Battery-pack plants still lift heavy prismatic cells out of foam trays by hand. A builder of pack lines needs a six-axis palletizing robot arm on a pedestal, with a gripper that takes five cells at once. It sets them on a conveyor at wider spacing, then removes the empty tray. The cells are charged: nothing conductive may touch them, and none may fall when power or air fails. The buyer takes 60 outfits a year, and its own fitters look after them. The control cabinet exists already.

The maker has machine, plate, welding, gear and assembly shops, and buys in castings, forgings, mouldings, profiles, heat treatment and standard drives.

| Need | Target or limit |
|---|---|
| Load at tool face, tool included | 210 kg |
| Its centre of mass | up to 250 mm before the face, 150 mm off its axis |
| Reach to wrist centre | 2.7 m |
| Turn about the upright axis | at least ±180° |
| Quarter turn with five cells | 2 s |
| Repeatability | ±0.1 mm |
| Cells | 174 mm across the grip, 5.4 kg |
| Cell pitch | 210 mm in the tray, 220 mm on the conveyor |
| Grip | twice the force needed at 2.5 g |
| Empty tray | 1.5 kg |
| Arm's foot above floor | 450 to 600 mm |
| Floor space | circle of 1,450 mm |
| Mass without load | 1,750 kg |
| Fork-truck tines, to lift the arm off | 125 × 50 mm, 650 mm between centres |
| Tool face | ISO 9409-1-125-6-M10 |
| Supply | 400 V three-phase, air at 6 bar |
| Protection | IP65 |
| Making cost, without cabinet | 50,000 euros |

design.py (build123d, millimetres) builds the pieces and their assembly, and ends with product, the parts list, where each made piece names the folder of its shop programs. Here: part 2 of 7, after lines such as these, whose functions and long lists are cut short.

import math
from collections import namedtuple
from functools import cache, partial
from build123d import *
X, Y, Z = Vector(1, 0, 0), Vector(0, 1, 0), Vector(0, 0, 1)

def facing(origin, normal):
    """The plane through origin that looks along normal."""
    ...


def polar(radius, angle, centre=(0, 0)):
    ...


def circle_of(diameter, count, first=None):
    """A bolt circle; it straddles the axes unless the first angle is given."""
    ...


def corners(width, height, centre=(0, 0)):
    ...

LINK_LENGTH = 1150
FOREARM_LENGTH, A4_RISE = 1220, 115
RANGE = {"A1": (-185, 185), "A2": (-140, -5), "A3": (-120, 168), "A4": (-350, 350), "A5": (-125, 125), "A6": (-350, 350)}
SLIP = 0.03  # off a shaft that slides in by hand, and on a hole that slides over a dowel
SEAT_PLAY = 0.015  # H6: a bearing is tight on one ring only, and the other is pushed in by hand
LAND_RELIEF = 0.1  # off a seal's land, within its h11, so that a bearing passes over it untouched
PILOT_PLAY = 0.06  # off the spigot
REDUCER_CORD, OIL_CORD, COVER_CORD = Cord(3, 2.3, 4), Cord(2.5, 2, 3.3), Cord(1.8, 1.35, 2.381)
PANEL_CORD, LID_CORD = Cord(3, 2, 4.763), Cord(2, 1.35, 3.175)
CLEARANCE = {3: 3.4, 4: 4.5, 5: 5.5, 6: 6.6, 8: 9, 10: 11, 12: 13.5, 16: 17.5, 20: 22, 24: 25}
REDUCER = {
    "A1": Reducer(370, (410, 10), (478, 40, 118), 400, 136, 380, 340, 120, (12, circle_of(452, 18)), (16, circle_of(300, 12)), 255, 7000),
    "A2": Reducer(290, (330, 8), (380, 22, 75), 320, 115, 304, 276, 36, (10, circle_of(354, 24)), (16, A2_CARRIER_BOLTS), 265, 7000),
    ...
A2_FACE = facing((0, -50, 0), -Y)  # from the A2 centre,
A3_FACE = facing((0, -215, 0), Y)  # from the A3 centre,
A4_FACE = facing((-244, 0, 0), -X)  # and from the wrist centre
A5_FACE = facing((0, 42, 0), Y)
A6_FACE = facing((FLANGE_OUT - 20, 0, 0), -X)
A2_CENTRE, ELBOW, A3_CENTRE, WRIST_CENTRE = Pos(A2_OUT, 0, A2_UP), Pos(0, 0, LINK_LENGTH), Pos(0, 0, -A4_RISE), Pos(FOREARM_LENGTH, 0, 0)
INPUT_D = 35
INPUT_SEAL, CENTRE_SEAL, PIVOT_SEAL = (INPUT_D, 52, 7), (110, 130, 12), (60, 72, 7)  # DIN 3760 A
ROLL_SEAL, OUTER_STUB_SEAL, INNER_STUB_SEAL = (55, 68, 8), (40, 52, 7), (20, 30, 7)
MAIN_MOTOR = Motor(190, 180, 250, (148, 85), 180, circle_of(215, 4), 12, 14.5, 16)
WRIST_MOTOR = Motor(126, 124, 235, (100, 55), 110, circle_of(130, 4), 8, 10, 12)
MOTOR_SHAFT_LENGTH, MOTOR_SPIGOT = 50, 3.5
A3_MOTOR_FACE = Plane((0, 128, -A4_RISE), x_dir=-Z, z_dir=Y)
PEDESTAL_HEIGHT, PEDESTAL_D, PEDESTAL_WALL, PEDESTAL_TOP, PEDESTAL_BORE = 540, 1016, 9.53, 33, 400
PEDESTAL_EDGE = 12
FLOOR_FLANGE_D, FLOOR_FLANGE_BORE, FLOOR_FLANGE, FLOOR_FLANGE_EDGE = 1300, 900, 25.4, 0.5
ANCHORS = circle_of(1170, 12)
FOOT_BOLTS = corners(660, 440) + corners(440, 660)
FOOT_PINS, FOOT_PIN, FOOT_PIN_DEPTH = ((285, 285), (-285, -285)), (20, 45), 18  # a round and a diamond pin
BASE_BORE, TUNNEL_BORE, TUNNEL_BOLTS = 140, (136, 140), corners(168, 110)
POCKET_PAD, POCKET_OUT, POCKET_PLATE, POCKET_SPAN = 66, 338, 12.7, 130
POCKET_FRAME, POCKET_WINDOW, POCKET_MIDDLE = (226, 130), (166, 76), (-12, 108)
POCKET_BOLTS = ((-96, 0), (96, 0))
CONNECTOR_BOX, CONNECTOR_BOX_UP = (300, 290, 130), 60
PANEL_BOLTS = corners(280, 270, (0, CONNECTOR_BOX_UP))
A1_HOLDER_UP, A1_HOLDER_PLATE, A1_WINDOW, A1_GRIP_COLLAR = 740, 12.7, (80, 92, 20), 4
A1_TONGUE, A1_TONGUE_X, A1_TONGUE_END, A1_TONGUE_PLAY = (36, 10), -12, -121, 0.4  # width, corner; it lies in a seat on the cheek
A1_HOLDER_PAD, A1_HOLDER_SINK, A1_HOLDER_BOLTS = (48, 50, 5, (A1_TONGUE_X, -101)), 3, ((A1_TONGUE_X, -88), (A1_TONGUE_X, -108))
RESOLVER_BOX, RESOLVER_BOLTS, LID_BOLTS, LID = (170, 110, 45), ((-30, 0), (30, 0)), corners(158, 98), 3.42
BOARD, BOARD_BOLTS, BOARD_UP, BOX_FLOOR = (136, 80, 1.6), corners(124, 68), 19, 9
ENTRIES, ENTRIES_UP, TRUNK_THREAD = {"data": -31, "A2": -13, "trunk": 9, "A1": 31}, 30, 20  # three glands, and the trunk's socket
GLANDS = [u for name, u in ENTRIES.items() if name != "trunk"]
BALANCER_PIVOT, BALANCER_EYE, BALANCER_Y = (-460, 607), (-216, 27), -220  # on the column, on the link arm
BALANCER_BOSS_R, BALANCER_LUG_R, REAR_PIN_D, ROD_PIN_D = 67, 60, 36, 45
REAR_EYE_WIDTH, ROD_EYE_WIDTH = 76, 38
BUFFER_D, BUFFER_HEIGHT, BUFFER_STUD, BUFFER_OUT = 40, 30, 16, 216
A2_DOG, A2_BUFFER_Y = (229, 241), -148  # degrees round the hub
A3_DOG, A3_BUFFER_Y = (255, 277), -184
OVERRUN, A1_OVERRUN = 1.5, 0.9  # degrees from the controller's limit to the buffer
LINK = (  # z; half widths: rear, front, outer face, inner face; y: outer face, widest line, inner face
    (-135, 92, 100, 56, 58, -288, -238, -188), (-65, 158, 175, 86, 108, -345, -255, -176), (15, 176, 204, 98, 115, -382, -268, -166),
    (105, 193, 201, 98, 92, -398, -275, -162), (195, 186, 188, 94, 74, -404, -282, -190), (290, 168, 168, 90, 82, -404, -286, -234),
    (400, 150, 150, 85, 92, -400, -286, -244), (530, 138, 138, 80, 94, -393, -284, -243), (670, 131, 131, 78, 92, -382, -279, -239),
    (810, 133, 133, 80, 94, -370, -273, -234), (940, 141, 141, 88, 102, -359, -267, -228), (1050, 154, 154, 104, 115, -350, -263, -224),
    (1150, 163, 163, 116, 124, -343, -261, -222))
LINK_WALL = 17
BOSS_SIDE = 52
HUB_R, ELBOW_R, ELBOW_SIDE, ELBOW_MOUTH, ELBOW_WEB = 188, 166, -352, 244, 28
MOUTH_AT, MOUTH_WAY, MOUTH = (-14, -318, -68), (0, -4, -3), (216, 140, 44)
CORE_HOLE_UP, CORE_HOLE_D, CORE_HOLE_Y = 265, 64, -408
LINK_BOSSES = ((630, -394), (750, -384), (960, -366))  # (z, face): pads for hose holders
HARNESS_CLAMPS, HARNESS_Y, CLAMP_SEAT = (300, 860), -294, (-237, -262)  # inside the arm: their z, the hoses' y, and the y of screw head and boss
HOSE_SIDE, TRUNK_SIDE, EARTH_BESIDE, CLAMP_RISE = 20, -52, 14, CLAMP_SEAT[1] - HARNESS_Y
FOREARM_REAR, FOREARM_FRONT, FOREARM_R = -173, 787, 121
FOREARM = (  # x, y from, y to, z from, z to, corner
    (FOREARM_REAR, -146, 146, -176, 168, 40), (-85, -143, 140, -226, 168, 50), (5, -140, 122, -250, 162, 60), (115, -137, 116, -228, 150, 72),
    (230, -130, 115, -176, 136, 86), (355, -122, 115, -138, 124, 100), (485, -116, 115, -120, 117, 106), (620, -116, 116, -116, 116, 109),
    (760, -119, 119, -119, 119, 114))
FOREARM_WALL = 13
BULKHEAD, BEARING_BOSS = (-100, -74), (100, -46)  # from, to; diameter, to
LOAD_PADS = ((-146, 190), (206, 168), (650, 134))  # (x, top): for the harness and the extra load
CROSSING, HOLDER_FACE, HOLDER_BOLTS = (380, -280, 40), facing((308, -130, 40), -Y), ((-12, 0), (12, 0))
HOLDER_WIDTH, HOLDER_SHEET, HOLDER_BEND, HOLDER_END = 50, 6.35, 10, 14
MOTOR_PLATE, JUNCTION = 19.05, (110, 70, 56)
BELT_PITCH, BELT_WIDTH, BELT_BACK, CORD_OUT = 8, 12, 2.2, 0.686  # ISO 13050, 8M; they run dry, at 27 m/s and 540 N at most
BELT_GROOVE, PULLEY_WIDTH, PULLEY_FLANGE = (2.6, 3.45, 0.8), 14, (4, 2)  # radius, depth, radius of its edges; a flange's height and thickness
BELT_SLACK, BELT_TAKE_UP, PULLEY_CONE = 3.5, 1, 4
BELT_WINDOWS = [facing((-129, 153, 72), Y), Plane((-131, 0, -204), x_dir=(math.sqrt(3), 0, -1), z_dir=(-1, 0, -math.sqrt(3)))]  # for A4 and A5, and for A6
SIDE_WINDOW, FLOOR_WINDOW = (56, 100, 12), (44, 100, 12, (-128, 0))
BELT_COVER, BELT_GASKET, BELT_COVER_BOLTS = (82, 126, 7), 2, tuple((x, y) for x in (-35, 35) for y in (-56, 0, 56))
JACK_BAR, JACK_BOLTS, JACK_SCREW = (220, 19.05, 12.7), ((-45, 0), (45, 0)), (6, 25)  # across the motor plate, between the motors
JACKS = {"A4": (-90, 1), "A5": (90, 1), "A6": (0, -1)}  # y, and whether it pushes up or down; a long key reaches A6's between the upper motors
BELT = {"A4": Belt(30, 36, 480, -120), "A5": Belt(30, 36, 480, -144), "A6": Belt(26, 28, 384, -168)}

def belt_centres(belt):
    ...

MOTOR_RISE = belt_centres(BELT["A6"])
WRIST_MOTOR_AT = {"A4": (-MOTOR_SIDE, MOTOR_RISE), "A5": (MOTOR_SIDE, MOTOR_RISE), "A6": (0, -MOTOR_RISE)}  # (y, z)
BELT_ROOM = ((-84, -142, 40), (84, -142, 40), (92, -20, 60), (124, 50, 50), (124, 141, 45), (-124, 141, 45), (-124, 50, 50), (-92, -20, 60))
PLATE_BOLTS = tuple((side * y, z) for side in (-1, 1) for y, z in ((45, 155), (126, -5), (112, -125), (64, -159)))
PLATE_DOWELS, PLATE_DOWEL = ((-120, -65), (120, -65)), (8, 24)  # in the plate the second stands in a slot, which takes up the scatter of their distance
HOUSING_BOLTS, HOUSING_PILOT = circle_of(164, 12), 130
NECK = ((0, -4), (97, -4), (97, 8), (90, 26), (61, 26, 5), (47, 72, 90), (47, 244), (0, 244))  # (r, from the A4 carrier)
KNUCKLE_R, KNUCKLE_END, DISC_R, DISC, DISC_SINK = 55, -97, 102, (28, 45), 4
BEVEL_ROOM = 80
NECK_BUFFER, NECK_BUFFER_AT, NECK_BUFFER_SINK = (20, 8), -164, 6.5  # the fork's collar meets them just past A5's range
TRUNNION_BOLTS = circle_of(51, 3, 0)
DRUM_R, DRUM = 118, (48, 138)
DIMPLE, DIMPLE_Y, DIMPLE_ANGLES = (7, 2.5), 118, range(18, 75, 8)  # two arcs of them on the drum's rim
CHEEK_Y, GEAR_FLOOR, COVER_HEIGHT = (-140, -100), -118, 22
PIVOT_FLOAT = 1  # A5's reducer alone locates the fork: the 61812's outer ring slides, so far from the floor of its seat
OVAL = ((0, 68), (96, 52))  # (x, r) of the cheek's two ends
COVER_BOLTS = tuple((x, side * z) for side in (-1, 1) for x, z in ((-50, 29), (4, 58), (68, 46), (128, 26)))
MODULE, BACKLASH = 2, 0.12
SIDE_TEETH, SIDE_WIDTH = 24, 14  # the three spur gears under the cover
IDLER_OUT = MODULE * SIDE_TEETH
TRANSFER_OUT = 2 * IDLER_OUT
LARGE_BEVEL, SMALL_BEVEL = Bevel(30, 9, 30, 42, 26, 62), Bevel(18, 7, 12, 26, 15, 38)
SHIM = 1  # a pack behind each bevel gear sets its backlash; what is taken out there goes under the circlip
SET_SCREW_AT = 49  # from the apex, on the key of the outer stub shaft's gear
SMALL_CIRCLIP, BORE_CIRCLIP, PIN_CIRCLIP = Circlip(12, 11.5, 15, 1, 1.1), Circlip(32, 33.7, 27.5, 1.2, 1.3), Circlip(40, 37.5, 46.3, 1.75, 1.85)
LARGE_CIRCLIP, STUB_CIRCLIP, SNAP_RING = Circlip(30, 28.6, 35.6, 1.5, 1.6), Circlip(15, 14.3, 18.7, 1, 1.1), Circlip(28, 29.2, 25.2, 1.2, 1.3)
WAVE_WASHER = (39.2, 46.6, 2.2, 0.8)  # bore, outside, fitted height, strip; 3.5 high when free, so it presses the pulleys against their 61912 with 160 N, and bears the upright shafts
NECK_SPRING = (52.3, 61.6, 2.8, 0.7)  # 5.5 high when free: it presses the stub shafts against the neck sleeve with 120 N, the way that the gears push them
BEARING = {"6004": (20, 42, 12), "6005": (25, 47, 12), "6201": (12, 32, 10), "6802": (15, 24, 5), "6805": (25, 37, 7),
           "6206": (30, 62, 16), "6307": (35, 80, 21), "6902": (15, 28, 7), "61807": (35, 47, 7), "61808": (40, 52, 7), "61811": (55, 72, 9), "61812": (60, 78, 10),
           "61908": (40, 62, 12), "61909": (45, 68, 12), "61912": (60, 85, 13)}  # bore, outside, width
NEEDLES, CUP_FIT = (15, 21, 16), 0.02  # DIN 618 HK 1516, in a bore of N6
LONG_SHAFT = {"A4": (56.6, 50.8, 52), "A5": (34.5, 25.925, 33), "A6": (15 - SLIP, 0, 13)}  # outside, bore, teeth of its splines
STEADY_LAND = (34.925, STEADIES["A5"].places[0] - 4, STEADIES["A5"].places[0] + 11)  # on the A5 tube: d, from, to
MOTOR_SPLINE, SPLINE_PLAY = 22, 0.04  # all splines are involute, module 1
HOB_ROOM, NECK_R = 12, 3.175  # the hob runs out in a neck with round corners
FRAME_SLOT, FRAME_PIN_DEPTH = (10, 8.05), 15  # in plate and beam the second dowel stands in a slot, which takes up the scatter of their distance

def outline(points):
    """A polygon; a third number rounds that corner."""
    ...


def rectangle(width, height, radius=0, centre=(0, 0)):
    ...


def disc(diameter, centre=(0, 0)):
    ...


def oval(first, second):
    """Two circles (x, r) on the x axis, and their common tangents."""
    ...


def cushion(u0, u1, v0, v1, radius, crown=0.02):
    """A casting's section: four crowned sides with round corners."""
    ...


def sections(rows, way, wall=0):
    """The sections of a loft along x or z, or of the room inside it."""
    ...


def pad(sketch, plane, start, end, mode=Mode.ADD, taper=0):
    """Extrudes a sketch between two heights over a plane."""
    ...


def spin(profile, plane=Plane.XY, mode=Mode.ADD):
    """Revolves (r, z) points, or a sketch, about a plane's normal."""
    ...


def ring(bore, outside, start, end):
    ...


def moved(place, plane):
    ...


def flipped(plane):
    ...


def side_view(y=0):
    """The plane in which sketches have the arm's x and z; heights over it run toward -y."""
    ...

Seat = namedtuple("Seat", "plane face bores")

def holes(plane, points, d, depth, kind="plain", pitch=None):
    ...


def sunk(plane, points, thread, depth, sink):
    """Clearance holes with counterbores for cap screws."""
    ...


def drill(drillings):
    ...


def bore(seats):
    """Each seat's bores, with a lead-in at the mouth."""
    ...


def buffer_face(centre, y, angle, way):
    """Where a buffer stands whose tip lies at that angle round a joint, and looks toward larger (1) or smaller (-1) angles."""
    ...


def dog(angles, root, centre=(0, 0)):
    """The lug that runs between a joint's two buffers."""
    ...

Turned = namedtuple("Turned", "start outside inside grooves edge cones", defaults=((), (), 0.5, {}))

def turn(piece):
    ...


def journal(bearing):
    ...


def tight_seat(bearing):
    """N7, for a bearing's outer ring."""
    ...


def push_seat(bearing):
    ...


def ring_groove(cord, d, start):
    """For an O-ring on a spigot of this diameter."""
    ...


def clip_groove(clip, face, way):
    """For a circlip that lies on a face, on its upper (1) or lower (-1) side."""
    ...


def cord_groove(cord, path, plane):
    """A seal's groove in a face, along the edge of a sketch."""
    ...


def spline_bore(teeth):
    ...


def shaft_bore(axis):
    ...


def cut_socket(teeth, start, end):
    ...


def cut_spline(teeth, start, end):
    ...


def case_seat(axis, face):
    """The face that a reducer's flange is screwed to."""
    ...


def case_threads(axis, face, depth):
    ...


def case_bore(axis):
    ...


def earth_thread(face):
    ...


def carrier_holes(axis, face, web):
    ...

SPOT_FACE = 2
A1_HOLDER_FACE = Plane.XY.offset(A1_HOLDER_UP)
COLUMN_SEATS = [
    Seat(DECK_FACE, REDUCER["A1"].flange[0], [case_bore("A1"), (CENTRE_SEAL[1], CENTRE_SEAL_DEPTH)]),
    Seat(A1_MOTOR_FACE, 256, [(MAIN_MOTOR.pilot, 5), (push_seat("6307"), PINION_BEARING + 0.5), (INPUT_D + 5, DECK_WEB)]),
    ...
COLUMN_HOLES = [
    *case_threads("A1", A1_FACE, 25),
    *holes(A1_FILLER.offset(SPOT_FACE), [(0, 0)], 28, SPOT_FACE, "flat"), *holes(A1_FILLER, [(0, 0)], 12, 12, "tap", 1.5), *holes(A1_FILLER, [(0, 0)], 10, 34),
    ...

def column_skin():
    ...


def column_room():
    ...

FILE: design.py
def tongue_outline(wider=0):
    """The tongue of A1's harness holder, from its end to under the window."""
    (width, corner), start = A1_TONGUE, -A1_WINDOW[1] / 2
    return rectangle(width + 2 * wider, start - A1_TONGUE_END + 2 * wider, max(corner + wider, 0), (A1_TONGUE_X, (start + A1_TONGUE_END) / 2))


def make_column():
    with BuildPart() as column:
        add(column_skin())
        add(column_room(), mode=Mode.SUBTRACT)
        pad(tongue_outline(A1_TONGUE_PLAY / 2), A1_HOLDER_FACE, 0, A1_HOLDER_SINK, Mode.SUBTRACT)
        bore(COLUMN_SEATS)
        drill(COLUMN_HOLES)
    return column.part


A1_HOLDER_HOLES = holes(Plane.XY.offset(A1_HOLDER_PLATE), A1_HOLDER_BOLTS, CLEARANCE[8], A1_HOLDER_PLATE + 1)


def a1_window(wider=0):
    width, length, corner = A1_WINDOW
    return rectangle(width + 2 * wider, length + 2 * wider, corner + wider)


def a1_holder_outline():
    with BuildSketch() as sketch:
        add(a1_window(A1_HOLDER_PLATE))
        add(tongue_outline())
        fillet([v for v in sketch.vertices() if abs(v.Y + A1_WINDOW[1] / 2 + A1_HOLDER_PLATE) < 2 and abs(abs(v.X - A1_TONGUE_X) - A1_TONGUE[0] / 2) < 0.01], 6)
        add(a1_window(), mode=Mode.SUBTRACT)
    return sketch.sketch.face()


def make_a1_harness_holder():
    """A flat frame round the A1 axis, which stands out from the top of the cheek"""
    with BuildPart() as holder:
        pad(a1_holder_outline(), Plane.XY, 0, A1_HOLDER_PLATE)
        drill(A1_HOLDER_HOLES)
    return holder.part


# ---------------------------------------------------------------- link arm
HUB_FACE = case_seat("A2", A2_FACE)
A3_CARRIER_FACE = moved(ELBOW, A3_FACE)
LUG_INSIDE, LUG_WIDTH = BALANCER_Y - ROD_EYE_WIDTH / 2 - 0.5, 76
ROD_PIN_FACE = facing((BALANCER_EYE[0], LUG_INSIDE - LUG_WIDTH, BALANCER_EYE[1]), -Y)
CORE_HOLE_FACE = facing((0, CORE_HOLE_Y, CORE_HOLE_UP), -Y)
PIN_HEAD = (54, 4)
PIN_LOCK = facing(ROD_PIN_FACE.offset(-LUG_WIDTH / 2).origin, -X)  # the rod pin's set screw
LINK_EARTH = moved(Pos(0, 0, 40), flipped(A3_CARRIER_FACE.offset(-ELBOW_WEB)))
CLAMP_HEADS, CLAMP_FEET = ([facing((0, y, z), way) for z in HARNESS_CLAMPS] for y, way in zip(CLAMP_SEAT, (Y, -Y)))
LINK_SEATS = [
    Seat(HUB_FACE, 2 * HUB_R, [case_bore("A2")]),
    Seat(A3_CARRIER_FACE.offset(5), 2 * ELBOW_R - 30, [(REDUCER["A3"].carrier, 5)]),
    Seat(ROD_PIN_FACE, 60, [(PIN_HEAD[0] + 0.5, PIN_HEAD[1]), (ROD_PIN_D, LUG_WIDTH)]),
    Seat(CORE_HOLE_FACE, CORE_HOLE_D + 16, [(CORE_HOLE_D, 26)])]
LINK_HOLES = [
    *case_threads("A2", A2_FACE, 22),
    *holes(flipped(A3_CARRIER_FACE.offset(-ELBOW_WEB)), REDUCER["A3"].carrier_bolts[1], 28, SPOT_FACE, "flat"),
    *carrier_holes("A3", A3_CARRIER_FACE, ELBOW_WEB),
    *holes(PIN_LOCK.offset(BALANCER_LUG_R), [(0, 0)], 8, 41, "tap"),
    *earth_thread(LINK_EARTH),
    *[hole for face in CLAMP_HEADS for hole in sunk(face.offset(6), [(0, 0)], 8, 32, 6)],
    *[hole for z, y in LINK_BOSSES for hole in holes(facing((0, y, z), -Y), [(-BOSS_SIDE, 0), (BOSS_SIDE, 0)], 8, 12, "tap")]]


def link_sections(rows, wall=0):
    faces = []
    for z, rear, front, outer, inner, y_out, y_wide, y_in in rows:
        flank = lambda half: [(outer - wall / 2, y_out + 3 + wall, 26 - wall), (half - 1.2 * wall, y_wide, 36 - wall), (inner - wall / 2, y_in - 3 - wall, 50 - wall)]
        points = [(0, y_out + wall, 200), *flank(front), (0, y_in - wall, 200), *[(-x, y, r) for x, y, r in flank(rear)[::-1]]]
        faces.append(Plane.XY.offset(z) * outline(points))
    return faces


@cache
def link_skin():
    hub, inner = HUB_FACE.origin.Y, A3_FACE.origin.Y + 5
    with BuildPart() as skin:
        loft(link_sections(LINK))
        spin([(0, hub), (HUB_R, hub), (HUB_R, -176, 40), (178, -200, 40), (170, -278, 14), (0, -284)], facing((0, 0, 0), Y))
        spin([(0, inner), (ELBOW_R - 15, inner), (ELBOW_R, inner - 10, 12), (ELBOW_R, ELBOW_SIDE + 3, 26), (0, ELBOW_SIDE - 8)], facing(ELBOW.position, Y))
        spin([(0, 0), (30, 0), (BALANCER_LUG_R, -4, 18), (BALANCER_LUG_R, 3 - LUG_WIDTH, 6), (30, -LUG_WIDTH), (0, -LUG_WIDTH)], ROD_PIN_FACE)
        loft([facing((0, 0, z), Z) * cushion(x, -120, LUG_INSIDE - LUG_WIDTH + 8, LUG_INSIDE - 6, 12) for z, x in ((55, -266), (110, -218), (185, -174))])  # the lug's web
        pad(dog(A2_DOG, HUB_R - 10), side_view(A2_BUFFER_Y), -17, 17)
        pad(dog(A3_DOG, BUFFER_OUT - 26, (0, LINK_LENGTH)), side_view(A3_BUFFER_Y), -18, 50)
        pad(outline([polar(160, -62), (*polar(196, -58), 6), (*polar(196, -47), 6), polar(160, -43)]), side_view(), 214, 238)  # zero mark
        spin([(0, 0), (CORE_HOLE_D / 2 + 8, 0), (CORE_HOLE_D / 2 + 14, -10), (0, -10)], CORE_HOLE_FACE)
        for z, y in LINK_BOSSES:
            for x in (-BOSS_SIDE, BOSS_SIDE):
                spin([(0, 0), (13, 0, 2), (18, -20), (0, -20)], facing((x, y, z), -Y))
    return skin.part


@cache
def link_room():
    floor = HUB_FACE.origin.Y - case_bore("A2")[1] - 16
    with BuildPart() as room:
        loft(link_sections(LINK[1:], LINK_WALL), ruled=True)
        for foot in CLAMP_FEET:
            spin([(0, 0), (16, 0), (24, -24), (0, -24)], foot, Mode.SUBTRACT)
        spin([(0, floor), (152, floor, 12), (150, -262, 20), (0, -262)], facing((0, 0, 0), Y))
        pad(rectangle(*MOUTH), Plane(MOUTH_AT, x_dir=X, z_dir=MOUTH_WAY), -70, 70)
        spin([(0, -ELBOW_WEB), (ELBOW_MOUTH / 2, -ELBOW_WEB, 8), (ELBOW_MOUTH / 2, -170), (0, -170)], A3_CARRIER_FACE)
    return room.part


def make_link_arm():
    with BuildPart() as arm:
        add(link_skin())
        add(link_room(), mode=Mode.SUBTRACT)
        bore(LINK_SEATS)
        drill(LINK_HOLES)
    return arm.part


# ---------------------------------------------------------------- forearm
A3_CASE_FACE = moved(A3_CENTRE, A3_FACE)
REAR_FACE = Plane((FOREARM_REAR, 0, 0), x_dir=-Y, z_dir=-X)
FRONT_FACE = facing((FOREARM_FRONT, 0, 0), X)
A3_BUFFERS = [buffer_face((0, -A4_RISE), A3_BUFFER_Y, A3_DOG[1] - 90 + RANGE["A3"][1] + OVERRUN, -1),
              buffer_face((0, -A4_RISE), A3_BUFFER_Y, A3_DOG[0] - 90 + RANGE["A3"][0] - OVERRUN, 1)]
PAD_FACES = [facing((x, 0, top), Z) for x, top in LOAD_PADS]
PAD_BOLTS, CLAMP_BOLT = ((0, -45), (0, 45)), (0, 0)
PADS = [((44, 130), PAD_BOLTS), ((44, 130), (*PAD_BOLTS, CLAMP_BOLT)), ((40, 40), (CLAMP_BOLT,))]
FOREARM_EARTH = Plane((-88, -48, 174))
A3_WELL = case_bore("A3")[1]
FOREARM_SEATS = [
    Seat(case_seat("A3", A3_CASE_FACE), REDUCER["A3"].flange[0], [case_bore("A3"), (INPUT_SEAL[1], A3_WELL + INPUT_SEAL[2]), (INPUT_D + 5, A3_WELL + 14)]),
    Seat(A3_MOTOR_FACE, 256, [(MAIN_MOTOR.pilot, 5)]),
    Seat(FRONT_FACE, 2 * FOREARM_R, [(HOUSING_PILOT, 8)]),
    Seat(facing((BULKHEAD[0], 0, 0), -X), BEARING_BOSS[0], [(push_seat("61912"), BEARING["61912"][2]), (76, 40), (push_seat("61811"), BEARING_BOSS[1] - BULKHEAD[0])])]
FOREARM_HOLES = [
    *case_threads("A3", A3_CASE_FACE, 24),
    *holes(A3_MOTOR_FACE, MAIN_MOTOR.bolts, 12, 22, "tap"),
    *holes(FRONT_FACE, HOUSING_BOLTS, 10, 23, "tap"),
    *holes(REAR_FACE, PLATE_BOLTS, 8, 22, "tap"),
    *holes(REAR_FACE, PLATE_DOWELS, PLATE_DOWEL[0], PLATE_DOWEL[1] / 2, "ream"),
    *earth_thread(FOREARM_EARTH),
    *holes(HOLDER_FACE, HOLDER_BOLTS, 8, 16, "tap"),
    *[hole for face in BELT_WINDOWS for hole in holes(face, BELT_COVER_BOLTS, 4, 8, "tap")],
    *[hole for face, (_, bolts) in zip(PAD_FACES, PADS) for hole in holes(face, bolts, 8, 18, "tap")],
    *[hole for face in A3_BUFFERS for hole in holes(face, [(0, 0)], 8, BUFFER_STUD + 3, "tap")]]


@cache
def forearm_skin():
    hub = REDUCER["A3"].flange[0] / 2
    lower, upper = ([(p.X, p.Z) for p in (face.origin - face.y_dir * 24, face.origin + face.y_dir * 24)] for face in A3_BUFFERS)
    with BuildPart() as skin:
        loft(sections(FOREARM, X))
        spin([(0, 0), (FOREARM_R, 0), (FOREARM_R, -34), (FOREARM_R - 12, -70), (0, -70)], FRONT_FACE)
        spin([(0, 0), (hub, 0), (hub + 2, -60, 30), (hub - 30, -110), (0, -110)], case_seat("A3", A3_CASE_FACE))
        spin([(0, 0), (128, 0), (142, -34), (0, -34)], A3_MOTOR_FACE)
        spin([(0, 0), (128, 0), (146, 30), (0, 30)], A3_MOTOR_FACE, Mode.SUBTRACT)
        for face, ((length, width), _) in zip(PAD_FACES, PADS):
            pad(outline([(-length / 2, 0), (-length / 2, -50), (length / 2, -50), (length / 2, 0)]), moved(Pos(face.origin), side_view()), -width / 2, width / 2)
        pad(outline([(-42, 150), (0, 210, 22), (42, 150)]), side_view(), -14, 14)  # the knob over the elbow
        spin([(0, 0), (11, 0), (14, -16), (0, -16)], FOREARM_EARTH)
        pad(outline([*lower, *upper]), side_view(), 60, 22 - A3_BUFFER_Y)  # carries the two buffers
        pad(rectangle(56, HOLDER_WIDTH + 4, 8), HOLDER_FACE, 0, -24, taper=-5)
        for face in BELT_WINDOWS:
            pad(rectangle(*[size + 2 for size in BELT_COVER]), face, 0, -18)
    return skin.part


@cache
def forearm_room():
    with BuildPart() as room:
        loft(sections(FOREARM, X, FOREARM_WALL))
        pad(rectangle(500, 500), Plane.YZ, FOREARM_REAR + 30, FOREARM_FRONT - 32, Mode.INTERSECT)
        pad(rectangle(500, 500), Plane.YZ, BULKHEAD[0] + 3, BULKHEAD[1], Mode.SUBTRACT)
        pad(disc(BEARING_BOSS[0]), Plane.YZ, BULKHEAD[1], BEARING_BOSS[1], Mode.SUBTRACT, 3)
        spin([(0, 0), (175, 0), (160, -A3_WELL - 14), (0, -A3_WELL - 14)], case_seat("A3", A3_CASE_FACE), Mode.SUBTRACT)
        spin([(0, 10), (136, 10), (124, -34), (0, -34)], A3_MOTOR_FACE, Mode.SUBTRACT)
        pad(disc(MAIN_MOTOR.pilot - 20), A3_MOTOR_FACE, -60, 4)
        pad(disc(HOUSING_PILOT - 14), FRONT_FACE, -60, 4)
        pad(outline(BELT_ROOM), Plane.YZ, FOREARM_REAR - 4, BULKHEAD[0] + 3)
        pad(rectangle(*SIDE_WINDOW), BELT_WINDOWS[0], 4, -34)
        pad(rectangle(*FLOOR_WINDOW), Plane.XY, BELT_WINDOWS[1].origin.Z - 20, BELT_ROOM[0][1] + 20)
        pad(rectangle(44, 20, 8), HOLDER_FACE, -10, -28, Mode.SUBTRACT)  # keeps the holder's threads blind
        spin([(0, 0), (50, 0), (53, 4), (0, 4)], Plane.YZ.offset(BULKHEAD[0]), Mode.SUBTRACT)
    return room.part


def make_forearm():
    with BuildPart() as arm:
        add(forearm_skin())
        add(forearm_room(), mode=Mode.SUBTRACT)
        bore(FOREARM_SEATS)
        drill(FOREARM_HOLES)
    return arm.part


CROSSING_FOOT = Plane(CROSSING, x_dir=-Z, z_dir=X).offset(-CLAMP_RISE)
HOLDER_EYE, HOLDER_HEEL = HOLDER_FACE.to_local_coords(CROSSING_FOOT.origin), HOLDER_BOLTS[0][0] - HOLDER_END
HOLDER_HOLES = holes(Plane.XY.offset(HOLDER_SHEET), HOLDER_BOLTS, CLEARANCE[8], HOLDER_SHEET + 1)


def make_harness_holder():
    """A bent strip, which stands out from the forearm's side."""
    outer, inner, top = HOLDER_EYE.X, HOLDER_EYE.X - HOLDER_SHEET, HOLDER_EYE.Z + HOLDER_END
    with BuildPart() as holder:
        pad(outline([(HOLDER_HEEL, 0), (outer, 0, HOLDER_BEND + HOLDER_SHEET), (outer, top), (inner, top), (inner, HOLDER_SHEET, HOLDER_BEND), (HOLDER_HEEL, HOLDER_SHEET)]),
            Plane.XZ, -HOLDER_WIDTH / 2, HOLDER_WIDTH / 2)
        drill(HOLDER_HOLES + holes(facing(HOLDER_EYE, X), [(0, 0)], CLEARANCE[8], HOLDER_SHEET))
    return holder.part


# ---------------------------------------------------------------- wrist body, fork and cover
BEND_AXIS = facing((0, 0, 0), Y)

NECK_FLANGE = NECK[3][1]
NECK_SEAT = -A4_FACE.origin.X - LARGE_BEVEL.back + NECK_SPRING[2]  # from the A4 carrier to the wave washer's shoulder
CROSS_BEARINGS = (SMALL_BEVEL.back + 3, -GEAR_FLOOR - BEARING["6004"][2])
TRUNNION_D, TRUNNION_DEPTH = BEARING["61812"][0], -KNUCKLE_END - CROSS_BEARINGS[0]
TRUNNION_HEADS = BEND_AXIS.offset(4 - CROSS_BEARINGS[0])  # its screws go in from the bevel gears' room
# The neck sleeve is the bearings' cap: its flange is screwed to the body, and stays clear of the A4 carrier
SLEEVE_COLLAR, SLEEVE_FLANGE, SLEEVE_SINK, SLEEVE_BOLTS = (70, 40), (92, 5), 10, circle_of(82, 4)
SLEEVE_FACE = A4_FACE.offset(-SLEEVE_SINK)
NECK_BUFFERS = [facing((NECK_BUFFER_AT, 0, side * (NECK[-2][0] - NECK_BUFFER_SINK)), Z * side) for side in (1, -1)]
BODY_SEATS = [
    Seat(A4_FACE.offset(4), 2 * NECK[1][0], [(REDUCER["A4"].carrier, 4), (SLEEVE_FLANGE[0] + 1, 4 + SLEEVE_SINK), (SLEEVE_COLLAR[0] + 1, 4 + SLEEVE_COLLAR[1])]),
    Seat(A5_FACE.offset(3), 2 * DISC_R, [(REDUCER["A5"].carrier, 3)]),
    Seat(facing((0, KNUCKLE_END, 0), -Y), 2 * KNUCKLE_R + 6, [(TRUNNION_D, TRUNNION_DEPTH), (39.5, 66)]),
    Seat(A4_FACE.offset(-SLEEVE_COLLAR[1]), 0, [(push_seat("6206"), NECK_SEAT - SLEEVE_COLLAR[1]), (50, NECK_SEAT - SLEEVE_COLLAR[1] + 7)])]
BODY_HOLES = [
    *sunk(TRUNNION_HEADS.offset(SPOT_FACE), TRUNNION_BOLTS, 4, 7, SPOT_FACE),
    *[hole for face in NECK_BUFFERS for hole in holes(face.offset(NECK_BUFFER[1]), [(0, 0)], *NECK_BUFFER, "flat")],
    *carrier_holes("A4", A4_FACE, NECK_FLANGE),
    *holes(SLEEVE_FACE, SLEEVE_BOLTS, 4, 9, "tap"),
    *holes(facing((0, DISC[0] - 2, 0), -Y), REDUCER["A5"].carrier_bolts[1], 15, 2 + DISC_SINK, "flat"),
    *carrier_holes("A5", A5_FACE, A5_FACE.origin.Y - DISC[0]),
    *holes(A5_FACE, [(-SET_SCREW_AT, 0)], 6, 12)]  # for the key that tightens the bevel gear's set screw


@cache
def body_skin():
    with BuildPart() as skin:
        spin(NECK, flipped(A4_FACE))
        spin([(0, DISC[1]), (DRUM_R + 6, DISC[1]), (DRUM_R + 40, DISC[1] + 14), (0, DISC[1] + 14)], BEND_AXIS, Mode.SUBTRACT)
        spin([(0, KNUCKLE_END), (KNUCKLE_R + 3, KNUCKLE_END), (KNUCKLE_R + 3, KNUCKLE_END + 24), (KNUCKLE_R - 2, KNUCKLE_END + 29),
              (KNUCKLE_R, DISC[0] - 2, 8), (DISC_R, DISC[0] + 1, 4), (DISC_R, DISC[1]), (0, DISC[1])], BEND_AXIS)
    return skin.part


@cache
def body_room():
    with BuildPart() as room:  # for the bevel gears
        spin([(0, -35), (BEVEL_ROOM / 2, -35, 6), (BEVEL_ROOM / 2, DISC[1] + 4), (0, DISC[1] + 4)], BEND_AXIS)
        spin([(0, 0), (34, 0), (34, LARGE_BEVEL.back - 8, 6), (0, LARGE_BEVEL.back - 8)], facing((0, 0, 0), -X))
    return room.part


def make_wrist_body():
    with BuildPart() as body:
        add(body_skin())
        add(body_room(), mode=Mode.SUBTRACT)
        bore(BODY_SEATS)
        drill(BODY_HOLES)
    return body.part


COVER_FACE = side_view(CHEEK_Y[0])
GEAR_FACE = side_view(GEAR_FLOOR)
GEAR_POCKET = ((0, 48), (TRANSFER_OUT, 31))
CHEEK_THREAD = facing((OVAL[1][0], CHEEK_Y[1] - 13, 0), Vector(X).rotate(Axis.Y, -66)).offset(OVAL[1][1])  # for a hose holder
A6_SEAT = case_seat("A6", A6_FACE)
A5_SEAT = A5_FACE.offset(REDUCER["A5"].flange[1])
FORK_SEATS = [
    Seat(BEND_AXIS.offset(DRUM[1]), 2 * DRUM_R - 6, [(REDUCER["A5"].flange[0] + 1, DRUM[1] - A5_SEAT.origin.Y), (REDUCER["A5"].pilot, 48)]),
    Seat(A6_SEAT, REDUCER["A6"].flange[0] + 4, [case_bore("A6"), (42, A6_SEAT.origin.X - TRANSFER_OUT - 9)]),
    Seat(GEAR_FACE, 0, [(push_seat("61812"), BEARING["61812"][2] + PIVOT_FLOAT), (PIVOT_SEAL[1], CHEEK_Y[1] - GEAR_FLOOR)]),
    Seat(moved(Pos(TRANSFER_OUT, 0, 0), GEAR_FACE), 0, [(push_seat("6004"), -GEAR_FLOOR - CROSS_BEARINGS[0]), (39.5, -GEAR_FLOOR - 10)])]
FORK_HOLES = [
    *holes(A5_SEAT, REDUCER["A5"].case_bolts[1], 6, 17, "tap"),
    *case_threads("A6", A6_FACE, 15),
    *holes(COVER_FACE, COVER_BOLTS, 6, 14, "tap"),
    *holes(CHEEK_THREAD, [(0, 0)], 6, 10, "tap"),
    *holes(GEAR_FACE, [(IDLER_OUT, 0)], 10, 12, "ream")]


def cheek_outline(inset=0):
    return oval(*[(x, r - inset) for x, r in OVAL])


@cache
def fork_skin():
    collar = REDUCER["A6"].flange[0] / 2 + 2
    with BuildPart() as skin:
        spin([(0, DRUM[0]), (DRUM_R, DRUM[0], 4), (DRUM_R, DRUM[1] - 10, 20), (DRUM_R - 3, DRUM[1]), (0, DRUM[1])], BEND_AXIS)
        spin([(0, 0), (collar, 0), (collar, -17, 8), (collar - 38, -43, 20), (0, -43)], A6_SEAT)
        loft(sections([(14, 51, 128, -115, 115, 14), (68, 51, 112, -106, 106, 18), (110, 50, 100, -88, 88, 20), (140, 40, 88, -58, 58, 18)], X))  # from drum to collar
        pad(cheek_outline(), COVER_FACE, 0, CHEEK_Y[0] - CHEEK_Y[1])
        loft([side_view(y) * cushion(x, 146, -z, z, 22) for y, x, z in ((-108, 62, 50), (-70, 65, 56), (-35, 68, 40), (-4, 70, 28))])  # round the transfer shaft
        spin([(0, -40), (30, -40), (26, -51, 4), (0, -51)], A6_SEAT)
        spin(ring(0, 2 * DISC_R + 6, DISC[0] - 3, DRUM[0]), BEND_AXIS, Mode.SUBTRACT)
        pad(rectangle(20, 30, 8, (0, DRUM[0])), Plane.XY, -DRUM_R - 1, -80, Mode.SUBTRACT)  # for A5's gauge cartridge
        dimple = Plane.XZ * outline([(0, -DIMPLE[1]), (DIMPLE[0] / 2 - 1, -DIMPLE[1]), (DIMPLE[0] / 2 + 1, DIMPLE[1]), (0, DIMPLE[1])])
        add([BEND_AXIS.location * radial(DRUM_R, side * angle, DIMPLE_Y).location * Solid.revolve(dimple, 360, Axis.Z) for side in (1, -1) for angle in DIMPLE_ANGLES], mode=Mode.SUBTRACT)
    return skin.part


@cache
def fork_room():
    with BuildPart() as room:
        spin([(0, DRUM[0] - 1), (REDUCER["A5"].pilot / 2 + 2, DRUM[0] - 1), (REDUCER["A5"].pilot / 2 + 2, DRUM[1] - 47), (0, DRUM[1] - 47)], BEND_AXIS)
    return room.part


def make_fork():
    with BuildPart() as fork:
        add(fork_skin())
        add(fork_room(), mode=Mode.SUBTRACT)
        pad(oval(*GEAR_POCKET), COVER_FACE, 0, CHEEK_Y[0] - GEAR_FLOOR, Mode.SUBTRACT)
        bore(FORK_SEATS)
        drill(FORK_HOLES)
    return fork.part


COVER_SEAT, COVER_RIM, COVER_GROOVE = 8, flipped(COVER_FACE), 16.5
# The cover's two bearings take the bevel gears' thrust, 280 N at most, and no side load
COVER_SEATS = [Seat(moved(Pos(x, 0, 0), COVER_RIM), 0, [(BEARING["6201"][1] + SLIP, SHIM + BEARING["6201"][2]), (26, 13)]) for x in (0, TRANSFER_OUT)]
COVER_HOLES = sunk(COVER_FACE.offset(COVER_HEIGHT), COVER_BOLTS, 6, COVER_HEIGHT + 1, COVER_HEIGHT - COVER_SEAT)


def cover_skin():
    with BuildPart() as skin:
        loft([COVER_FACE.offset(up) * cheek_outline(by) for up, by in ((0, 0), (10, 1), (19, 17), (COVER_HEIGHT, 34))], ruled=True)
    return skin.part


def make_wrist_cover():
    with BuildPart() as cover:
        add(cover_skin())
        bore(COVER_SEATS)
        cord_groove(COVER_CORD, cheek_outline(COVER_GROOVE), COVER_RIM)
        drill(COVER_HOLES)
    return cover.part


# ---------------------------------------------------------------- pedestal, fork pockets, connector box
SHELL_HEIGHT = PEDESTAL_HEIGHT - PEDESTAL_TOP - FLOOR_FLANGE
SHELL_R = PEDESTAL_D / 2
ANCHOR_HOLES = holes(Plane.XY.offset(FLOOR_FLANGE), ANCHORS, CLEARANCE[20], FLOOR_FLANGE + 1)
TOP_HOLES = [*holes(Plane.XY, FOOT_BOLTS, 24, PEDESTAL_TOP + 7, "tap"), *holes(Plane.XY, FOOT_PINS, FOOT_PIN[0], 20, "ream")]


def make_floor_flange():
    with BuildPart() as flange:
        spin(ring(FLOOR_FLANGE_BORE, FLOOR_FLANGE_D, 0, FLOOR_FLANGE))
        chamfer(flange.faces().sort_by(Axis.Z)[-1].outer_wire().edges(), FLOOR_FLANGE_EDGE)
        drill(ANCHOR_HOLES)
    return flange.part


def make_pedestal_shell():
    """One of two rolled halves."""
    with BuildPart() as shell:
        revolve(Plane.XZ * outline(ring(2 * (SHELL_R - PEDESTAL_WALL), 2 * SHELL_R, 0, SHELL_HEIGHT)), Axis.Z, 180)
    return shell.part


def make_pedestal_top():
    with BuildPart() as top:
        spin([(PEDESTAL_BORE / 2, -PEDESTAL_TOP), (SHELL_R, -PEDESTAL_TOP), (SHELL_R, 0, PEDESTAL_EDGE), (PEDESTAL_BORE / 2, 0)])
        drill(TOP_HOLES)
    return top.part


def make_pocket_foot():
    with BuildPart() as foot:
        pad(rectangle(236, 76, 8), Plane.XY, 0, POCKET_PLATE)
        drill(holes(Plane.XY.offset(POCKET_PLATE), POCKET_BOLTS, CLEARANCE[16], POCKET_PLATE))
    return foot.part


def make_pocket_frame():
    (right, top), (left, _), (_, low), _ = corners(*POCKET_FRAME, POCKET_MIDDLE)
    with BuildPart() as frame:
        pad(outline([(-32, 0), (32, 0), (46, low, 8), (right, low, 18), (right, top, 18), (left, top, 18), (left, low, 36), (-62, low, 8)]), Plane.XY, 0, POCKET_PLATE)
        pad(rectangle(*POCKET_WINDOW, 10, POCKET_MIDDLE), Plane.XY, 0, POCKET_PLATE, Mode.SUBTRACT)
    return frame.part


def make_pocket_roof():
    """The fork lifts against this plate, between the two frames."""
    with BuildPart() as roof:
        pad(rectangle(POCKET_SPAN - POCKET_PLATE, POCKET_WINDOW[0]), Plane.XY, 0, POCKET_PLATE)
    return roof.part


BOX_BACK, BOX_WALL, PANEL = 8, 10, 4.76
BOX_RIM = Plane.XY.offset(CONNECTOR_BOX[2])
BOX_HOLES = [*holes(flipped(Plane.XY), TUNNEL_BOLTS, CLEARANCE[8], BOX_BACK + 1), *holes(BOX_RIM, PANEL_BOLTS, 6, 15, "tap")]
POWER_SOCKET_AT, POWER_SOCKET_BOLTS = (0, -15), corners(130, 32)  # Han 24 B bulkhead housing: cut-out 112 x 36
ROUND_SOCKETS, ROUND_SOCKET_D, EARTH_AT = ((-45, 50), (35, 50)), 25, (110, 150)  # data, tool supply


def connector_box_skin():
    with BuildPart() as skin:
        pad(rectangle(*CONNECTOR_BOX[:2], 12, (0, CONNECTOR_BOX_UP)), Plane.XY, CONNECTOR_BOX[2], 0, taper=1.5)
    return skin.part


def box_opening(wider=0):
    return rectangle(*[side - 2 * (BOX_WALL - wider) for side in CONNECTOR_BOX[:2]], 36 + wider, (0, CONNECTOR_BOX_UP))


def connector_box_room():
    with BuildPart() as room:
        pad(box_opening(), Plane.XY, CONNECTOR_BOX[2], BOX_BACK, taper=1.5)
        fillet(room.faces().sort_by(Axis.Z)[0].edges(), 4)
        pad(rectangle(TUNNEL_BORE[0], TUNNEL_BORE[1] - 10, 30), Plane.XY, BOX_BACK, 0, taper=3)
    return room.part


def make_connector_box():
    with BuildPart() as box:
        add(connector_box_skin())
        add(connector_box_room(), mode=Mode.SUBTRACT)
        cord_groove(PANEL_CORD, box_opening(BOX_WALL / 2), BOX_RIM)
        drill(BOX_HOLES)
    return box.part


PANEL_THREADS = [*holes(Plane((*POWER_SOCKET_AT, PANEL)), POWER_SOCKET_BOLTS, 4, PANEL + 2, "tap"), *holes(Plane.XY.offset(PANEL), [EARTH_AT], 6, PANEL + 2, "tap")]


def panel_blank():
    with BuildPart() as panel:
        pad(rectangle(*CONNECTOR_BOX[:2], 12, (0, CONNECTOR_BOX_UP)), Plane.XY, 0, PANEL)
        pad(rectangle(112, 36, 3, POWER_SOCKET_AT), Plane.XY, 0, PANEL, Mode.SUBTRACT)
        drill(holes(Plane.XY.offset(PANEL), PANEL_BOLTS, CLEARANCE[6], PANEL) + holes(Plane.XY.offset(PANEL), ROUND_SOCKETS, ROUND_SOCKET_D + 0.5, PANEL))
    return panel.part


def make_connector_panel():
    with BuildPart() as panel:
        add(panel_blank())
        drill(PANEL_THREADS)
    return panel.part


# ---------------------------------------------------------------- resolver box
GLAND_FACE = facing((RESOLVER_BOX[0] / 2, 0, ENTRIES_UP), X)
RESOLVER_RIM, RESOLVER_WALL = Plane.XY.offset(RESOLVER_BOX[2]), 6
RESOLVER_BOX_HOLES = [
    *holes(Plane.XY.offset(BOX_FLOOR), RESOLVER_BOLTS, CLEARANCE[6], BOX_FLOOR + 1), *holes(Plane.XY.offset(BOX_FLOOR), BOARD_BOLTS, 3, 6, "tap"),
    *holes(RESOLVER_RIM, LID_BOLTS, 4, 11, "tap"), *holes(GLAND_FACE, [(u, 0) for u in GLANDS], 12, 9, "tap", 1.5),
    *holes(GLAND_FACE, [(ENTRIES["trunk"], 0)], TRUNK_THREAD, 9, "tap", 1.5)]


def resolver_outline():
    return rectangle(*RESOLVER_BOX[:2], 6)


def resolver_opening(wider=0):
    return rectangle(*[side - 2 * (RESOLVER_WALL - wider) for side in RESOLVER_BOX[:2]], max(19 + wider, 0))


def make_resolver_box():
    with BuildPart() as box:
        pad(resolver_outline(), Plane.XY, 0, RESOLVER_BOX[2])
        pad(resolver_opening(), Plane.XY, BOX_FLOOR, RESOLVER_BOX[2], Mode.SUBTRACT)
        cord_groove(LID_CORD, resolver_opening(RESOLVER_WALL / 2), RESOLVER_RIM)
        drill(RESOLVER_BOX_HOLES)
    return box.part


def make_resolver_lid():
    with BuildPart() as lid:
        pad(resolver_outline(), Plane.XY, 0, LID)
        drill(holes(Plane.XY.offset(LID), LID_BOLTS, CLEARANCE[4], LID))
    return lid.part


def make_resolver_board():
    with BuildPart() as board:
        pad(rectangle(*BOARD[:2]), Plane.XY, 0, BOARD[2])
        drill(holes(Plane.XY.offset(BOARD[2]), BOARD_BOLTS, 3.2, BOARD[2]))
    return board.part


# ---------------------------------------------------------------- belts behind the elbow and the three long shafts
# The turned pieces' z is the forearm's x.
PLATE_BACK = FOREARM_REAR - MOTOR_PLATE
SHAFT_END = PLATE_BACK + MOTOR_SHAFT_LENGTH
BELT_ANGLE = {axis: math.degrees(math.atan2(z, y)) for axis, (y, z) in WRIST_MOTOR_AT.items()}
MOTOR_FACES = {axis: flipped(Plane((*at, PLATE_BACK))) for axis, at in WRIST_MOTOR_AT.items()}
SLOT_DEPTH, SLOT_LEDGE, JACK_FACE = MOTOR_SPIGOT + 0.3, 10, flipped(Plane.XY.offset(PLATE_BACK))
JACK_TIPS = [facing((y, way * (MOTOR_RISE - WRIST_MOTOR.square / 2), -JACK_BAR[2] / 2), Y * -way) for y, way in JACKS.values()]
JACK_HOLES = [*holes(Plane.XY, JACK_BOLTS, CLEARANCE[6], JACK_BAR[2] + 1),
              *[hole for tip in JACK_TIPS for hole in holes(tip.offset(abs(tip.origin.Y) + JACK_BAR[1] / 2), [(0, 0)], JACK_SCREW[0], JACK_BAR[1] + 2, "tap")]]
PLATE_BEARING = Seat(Plane.XY.offset(FOREARM_REAR), 0, [(BEARING["6005"][1] + SLIP, BEARING["6005"][2] + WAVE_WASHER[2])])
PLATE_HOLES = [*holes(PLATE_BEARING.plane, PLATE_BOLTS, CLEARANCE[8], MOTOR_PLATE + 1), *holes(PLATE_BEARING.plane, PLATE_DOWELS[:1], PLATE_DOWEL[0] + SLIP, MOTOR_PLATE + 1, "ream"),
               *[hole for face in MOTOR_FACES.values() for hole in holes(face, WRIST_MOTOR.bolts, 8, MOTOR_PLATE + 3, "tap")], *holes(JACK_FACE, JACK_BOLTS, 6, MOTOR_PLATE + 3, "tap")]


def motor_slot(axis, inset=0):
    """It guides the motor's pilot along the belt."""
    return Rot(0, 0, BELT_ANGLE[axis]) * oval(*[(belt_centres(BELT[axis]) + shift, WRIST_MOTOR.pilot / 2 - inset) for shift in (-BELT_SLACK, BELT_TAKE_UP)])


def plate_dowel_slot(inset=0):
    with BuildSketch() as slot:
        with Locations(PLATE_DOWELS[1]):
            SlotOverall(*[size - 2 * inset for size in FRAME_SLOT])
    return slot.sketch.face()


def motor_plate_outline(stock=0):
    return sections([(0, *FOREARM[0][1:])], Z, -stock)[0]


def make_motor_plate():
    with BuildPart() as plate:
        pad(motor_plate_outline(), Plane.XY, PLATE_BACK, FOREARM_REAR)
        for axis in BELT:
            pad(motor_slot(axis), Plane.XY, PLATE_BACK, PLATE_BACK + SLOT_DEPTH, Mode.SUBTRACT)
            pad(motor_slot(axis, SLOT_LEDGE), Plane.XY, PLATE_BACK, FOREARM_REAR, Mode.SUBTRACT)
        bore([PLATE_BEARING])
        drill(PLATE_HOLES)
        pad(plate_dowel_slot(), PLATE_BEARING.plane, -FRAME_PIN_DEPTH, 0, Mode.SUBTRACT)
    return plate.part


def make_jack_bar():
    return drilled_block(JACK_BAR, JACK_HOLES)


def window_sheet(thickness, opening=None):
    with BuildPart() as sheet:
        pad(rectangle(*BELT_COVER), Plane.XY, 0, thickness)
        if opening:
            pad(rectangle(*opening), Plane.XY, 0, thickness, Mode.SUBTRACT)
        drill(holes(Plane.XY.offset(thickness), BELT_COVER_BOLTS, CLEARANCE[4], thickness))
    return sheet.part


def make_belt_cover():
    return window_sheet(LID)


def make_belt_cover_gasket():
    return window_sheet(BELT_GASKET, SIDE_WINDOW)


def pulley_d(teeth):
    return round(teeth * BELT_PITCH / math.pi - 2 * CORD_OUT, 2)


def pulley_outline(teeth, offset=0):
    """Round grooves with rounded edges, the first on +x."""
    (radius, depth, edge), tip = BELT_GROOVE, pulley_d(teeth) / 2
    middle, corner = tip - depth + radius, tip - edge
    half, arcs = math.degrees(math.acos((middle**2 + corner**2 - (radius + edge) ** 2) / (2 * middle * corner))), []
    for angle in (360 * k / teeth for k in range(teeth)):
        centre, flanks = Vector(polar(middle, angle)), []
        for side in (-1, 1):
            pivot, land = (Vector(polar(r, angle + side * half)) for r in (corner, tip + offset))
            flanks.append(centre + (pivot - centre).normalized() * (radius - offset))
            arcs.append((land, pivot + (land + flanks[-1] - pivot * 2).normalized() * (edge + offset), flanks[-1]))
        arcs += [(flanks[0], polar(middle - radius + offset, angle), flanks[1]), [polar(tip + offset, angle + a) for a in (half, 180 / teeth, 360 / teeth - half)]]
    face = Face(Wire([Edge.make_three_point_arc(*arc) for arc in arcs]))
    return face if face.normal_at().Z > 0 else -face


def cut_grooves(teeth, start, width=PULLEY_WIDTH):
    pad(disc(pulley_d(teeth) + 2) - disc(pulley_d(teeth) - 8), Plane.XY, start, start + width, Mode.SUBTRACT)
    pad(pulley_outline(teeth) - disc(pulley_d(teeth) - 10), Plane.XY, start, start + width)


def rim(axis):
    """A shaft's pulley has its flange in front and the motor's behind, so both slide into the belt."""
    d, front = pulley_d(BELT[axis].shaft), BELT[axis].plane + PULLEY_WIDTH
    return [(d, front), (round(d) + 2 * PULLEY_FLANGE[0], front + PULLEY_FLANGE[1])]


# A4's pulley runs on two bearings in the forearm, and A5's on two in A4's; A6's runs between A5's and the motor plate.
# Both rings of the three bearings between the pulleys turn under the belts' pull, so both are tight (k5, N7) and they have C3 play.
# The pulleys are nested on the bench, each outer one warmed to 80 C, so no force goes through the balls.
NESTED = {"61909": "A4", "61808": "A4", "6805": "A5"}
SECOND_BEARING, HOB_NECK = {"A4": -58, "A5": -72}, (49, -47, -30, 54)
SPLINE_DEPTH = {"A4": 24, "A5": 20, "A6": 18}
WHEEL = {
    "A4": Turned(BELT["A4"].plane, [*rim("A4"), (67, BULKHEAD[0]), (journal("61912"), -86), (59, SECOND_BEARING["A4"]), (journal("61811"), -48), (HOB_NECK[3], HOB_NECK[2] + SPLINE_DEPTH["A4"])],
                 [(tight_seat("61909"), -108), (58, -106), (tight_seat("61808"), -62), (38, HOB_NECK[2] + SPLINE_DEPTH["A4"])], [HOB_NECK]),
    "A5": Turned(BELT["A5"].plane, [*rim("A5"), (51, BELT["A4"].plane), (journal("61909"), -107), (43, SECOND_BEARING["A5"]), (journal("61808"), -64)],
                 [(tight_seat("6805"), -137), (33.5, -134), (shaft_bore("A5"), -64)]),
    "A6": Turned(FOREARM_REAR - BEARING["6005"][2], [(journal("6005"), FOREARM_REAR), (31, BELT["A6"].plane), *rim("A6"), (28.5, BELT["A5"].plane), (journal("6805"), -136)], [(shaft_bore("A6"), -136)])}
HUB_START, HUB_WEB = FOREARM_REAR - 3, 10
HUB_BORE = [(spline_bore(MOTOR_SPLINE), SHAFT_END), (CLEARANCE[8], SHAFT_END + HUB_WEB)]


def motor_pulley_blank(axis):
    d, start = pulley_d(BELT[axis].motor), BELT[axis].plane
    nose = start + PULLEY_WIDTH + PULLEY_CONE
    outside = [(40, start - PULLEY_FLANGE[1]), (round(d) + 2 * PULLEY_FLANGE[0], start), (d, nose)]
    if nose < HUB_BORE[-1][1]:
        return Turned(HUB_START, [*outside, (32, HUB_BORE[-1][1])], HUB_BORE, cones={nose: PULLEY_CONE})
    return Turned(HUB_START, outside, [*HUB_BORE, (15, nose)], cones={nose: PULLEY_CONE})


def wheel_socket(axis):
    mouth = WHEEL[axis].outside[-1][1]
    return LONG_SHAFT[axis][2], mouth - SPLINE_DEPTH[axis], mouth


def shaft_pulley(axis):
    with BuildPart() as pulley:
        turn(WHEEL[axis])
        cut_grooves(BELT[axis].shaft, BELT[axis].plane)
        (cut_spline if axis == "A4" else cut_socket)(*wheel_socket(axis))
    return pulley.part


def motor_pulley(axis):
    tip, nose = pulley_d(BELT[axis].motor) / 2, BELT[axis].plane + PULLEY_WIDTH + PULLEY_CONE
    with BuildPart() as pulley:
        turn(motor_pulley_blank(axis))
        cut_grooves(BELT[axis].motor, BELT[axis].plane, PULLEY_WIDTH + PULLEY_CONE)
        spin([(tip - PULLEY_CONE - 1, nose + 1), (tip + 1, nose - PULLEY_CONE - 1), (tip + 1, nose + 1)], mode=Mode.SUBTRACT)
        cut_socket(MOTOR_SPLINE, HUB_START, SHAFT_END)
    return pulley.part


A4_SEAL_END = REDUCER["A4"].length + 6
A4_INPUT_END = A4_SEAL_END + 6 + SPLINE_DEPTH["A4"]
FRONT_MOUTH = {"A4": A4_INPUT_END - A4_FACE.origin.X, "A5": 164, "A6": 140}  # where each shaft's mate ends, behind the wrist centre
END_FLOAT = 1.5  # at each end: for the saw, the stack of housings and the forearm's growth with heat


def shaft_ends(axis):
    return wheel_socket(axis)[1] + END_FLOAT, FOREARM_LENGTH - FRONT_MOUTH[axis] + SPLINE_DEPTH[axis] - END_FLOAT


def shaft_splines(axis):
    """Teeth, inner end and outer end of each; A4's are inside its tube."""
    length = SPLINE_DEPTH[axis] + NECK_R * (axis != "A4")
    return [(LONG_SHAFT[axis][2], end + way * length, end) for end, way in zip(shaft_ends(axis), (1, -1))]


def shaft_necks(axis):
    """The necks' diameter, and the start and end of each."""
    spans = [sorted((inner, inner + math.copysign(HOB_ROOM, inner - outer))) for _, inner, outer in shaft_splines(axis) if axis != "A4"]
    return LONG_SHAFT[axis][2] - 2.7, spans


def long_shaft(axis):
    (outside, inside, _), (neck, spans) = LONG_SHAFT[axis], shaft_necks(axis)
    with BuildPart() as shaft:
        spin(ring(inside, outside, *shaft_ends(axis)))
        if axis == "A5":
            spin(ring(outside - 2, *STEADY_LAND))
        for start, end in spans:
            spin([(outside, start - NECK_R), (neck / 2, start - NECK_R, NECK_R), (neck / 2, end + NECK_R, NECK_R), (outside, end + NECK_R)], mode=Mode.SUBTRACT)
        for spline in shaft_splines(axis):
            (cut_socket if axis == "A4" else cut_spline)(*spline)
    return shaft.part


# ---------------------------------------------------------------- turned pieces of the wrist; their z runs from the wrist centre, but the housing's is the forearm's x
A4_SEAT = FOREARM_LENGTH + case_seat("A4", A4_FACE).origin.X
HOUSING_WEB = 22
WRIST_HOUSING = Turned(FOREARM_FRONT - 7, [(HOUSING_PILOT - PILOT_PLAY, FOREARM_FRONT), (2 * FOREARM_R, A4_SEAT - 40), (2 * FOREARM_R - 4, A4_SEAT)],
                       [(104, FOREARM_FRONT + HOUSING_WEB), (190, A4_SEAT - case_bore("A4")[1]), (case_bore("A4")[0], A4_SEAT)], edge=1)
HOUSING_HOLES = [*holes(flipped(Plane.XY.offset(FOREARM_FRONT)), HOUSING_BOLTS, CLEARANCE[10], HOUSING_WEB + 1), *holes(Plane.XY.offset(A4_SEAT), REDUCER["A4"].case_bolts[1], 8, 18, "tap")]
# At both axes' rated torque and top speed the 6206 carries 1360 N and lasts 9700 h; the needles carry 700 N and, on a track of 56 HRC, last 18000 h.
NECK_BEARINGS = (LARGE_BEVEL.back, 138)
STUB_SHOULDER = NECK_BEARINGS[0] + BEARING["6206"][2]
SLEEVE_START = NECK_BEARINGS[1] + BEARING["61908"][2]
INNER_BEARINGS = (SMALL_BEVEL.back + 1, 108)
INNER_SHOULDER = INNER_BEARINGS[1] + BEARING["6902"][2]
STUB_SEALS = (SLEEVE_START + 3 + OUTER_STUB_SEAL[2], INNER_SHOULDER + 5 + INNER_STUB_SEAL[2])  # their backs; their lands have 54 HRC or more, and are plunge-ground
OUTER_STUB = Turned(SMALL_BEVEL.back, [(LARGE_BEVEL.bore - SLIP, LARGE_BEVEL.back), (journal("6206"), STUB_SHOULDER), (39, NECK_BEARINGS[1] - 20), (45, NECK_BEARINGS[1]),
                                       (journal("61908"), SLEEVE_START + 1), (OUTER_STUB_SEAL[0] - LAND_RELIEF, FRONT_MOUTH["A5"])],
                    [(NEEDLES[1] - CUP_FIT, INNER_BEARINGS[0] + NEEDLES[2]), (18, INNER_BEARINGS[1] - 4), (24, INNER_BEARINGS[1]), (push_seat("6902"), STUB_SEALS[1] - INNER_STUB_SEAL[2]),
                     (INNER_STUB_SEAL[1], STUB_SEALS[1] + 1), (shaft_bore("A5"), FRONT_MOUTH["A5"])], [clip_groove(SNAP_RING, INNER_SHOULDER, 1)])
BEVEL_NOSE, BEVEL_SEAT, BEVEL_GROOVE = SMALL_BEVEL.front - 3, (SMALL_BEVEL.bore - SLIP, SMALL_BEVEL.back), clip_groove(SMALL_CIRCLIP, SMALL_BEVEL.front, -1)
INNER_STUB = Turned(BEVEL_NOSE, [BEVEL_SEAT, (NEEDLES[0] - 0.01, INNER_BEARINGS[1] - 4), (journal("6902"), INNER_SHOULDER), (18, INNER_SHOULDER + 3), (INNER_STUB_SEAL[0], FRONT_MOUTH["A6"])],
                    [(0, FRONT_MOUTH["A6"] - SPLINE_DEPTH["A6"] - 2), (shaft_bore("A6"), FRONT_MOUTH["A6"])], [BEVEL_GROOVE, clip_groove(STUB_CIRCLIP, INNER_BEARINGS[1], -1)])
SLEEVE_GROOVE = ring_groove(OIL_CORD, BEARING["6206"][1], -A4_FACE.origin.X - SLEEVE_COLLAR[1] - 12)
SLEEVE_END = SLEEVE_FLANGE[1] - SLEEVE_FACE.origin.X
NECK_SLEEVE = Turned(SLEEVE_START, [(BEARING["6206"][1] - PILOT_PLAY, 1 - A4_FACE.origin.X - SLEEVE_COLLAR[1]), (SLEEVE_COLLAR[0], -SLEEVE_FACE.origin.X), (SLEEVE_FLANGE[0], SLEEVE_END)],
                     [(OUTER_STUB_SEAL[1], STUB_SEALS[0]), (48, SLEEVE_END)], [SLEEVE_GROOVE])
SLEEVE_HOLES = holes(Plane.XY.offset(SLEEVE_END), SLEEVE_BOLTS, CLEARANCE[4], SLEEVE_FLANGE[1] + 1)

SIDE_PLANE, SIDE_TIP = 4 - GEAR_FLOOR, MODULE * (SIDE_TEETH + 2)
TRUNNION_GROOVE = ring_groove(OIL_CORD, TRUNNION_D, -KNUCKLE_END - 14)
TRUNNION = Turned(CROSS_BEARINGS[0], [(TRUNNION_D - SEAT_PLAY, -KNUCKLE_END + 1), (journal("61812"), -GEAR_FLOOR), (65, 2.5 - GEAR_FLOOR)], [(push_seat("6004"), 2.5 - GEAR_FLOOR)], [TRUNNION_GROOVE])
TRUNNION_HOLES = holes(flipped(Plane.XY.offset(TRUNNION.start)), TRUNNION_BOLTS, 4, 10, "tap")
THRUST_BEARING = SHIM - CHEEK_Y[0]
CROSS_SHAFT = Turned(BEVEL_NOSE, [BEVEL_SEAT, (journal("6004"), -GEAR_FLOOR), (26, SIDE_PLANE), (SIDE_TIP, SIDE_PLANE + SIDE_WIDTH), (18, -CHEEK_Y[0]),
                                  (journal("6201"), THRUST_BEARING + BEARING["6201"][2])], grooves=[BEVEL_GROOVE])
CROSS_SPACER = Turned(CROSS_BEARINGS[0] + BEARING["6004"][2], [(25, CROSS_BEARINGS[1])], [(20.5, CROSS_BEARINGS[1])], edge=0.3)
IDLER_BEARING = SIDE_PLANE + 2
IDLER_CLIPS = IDLER_BEARING + BEARING["6201"][2]
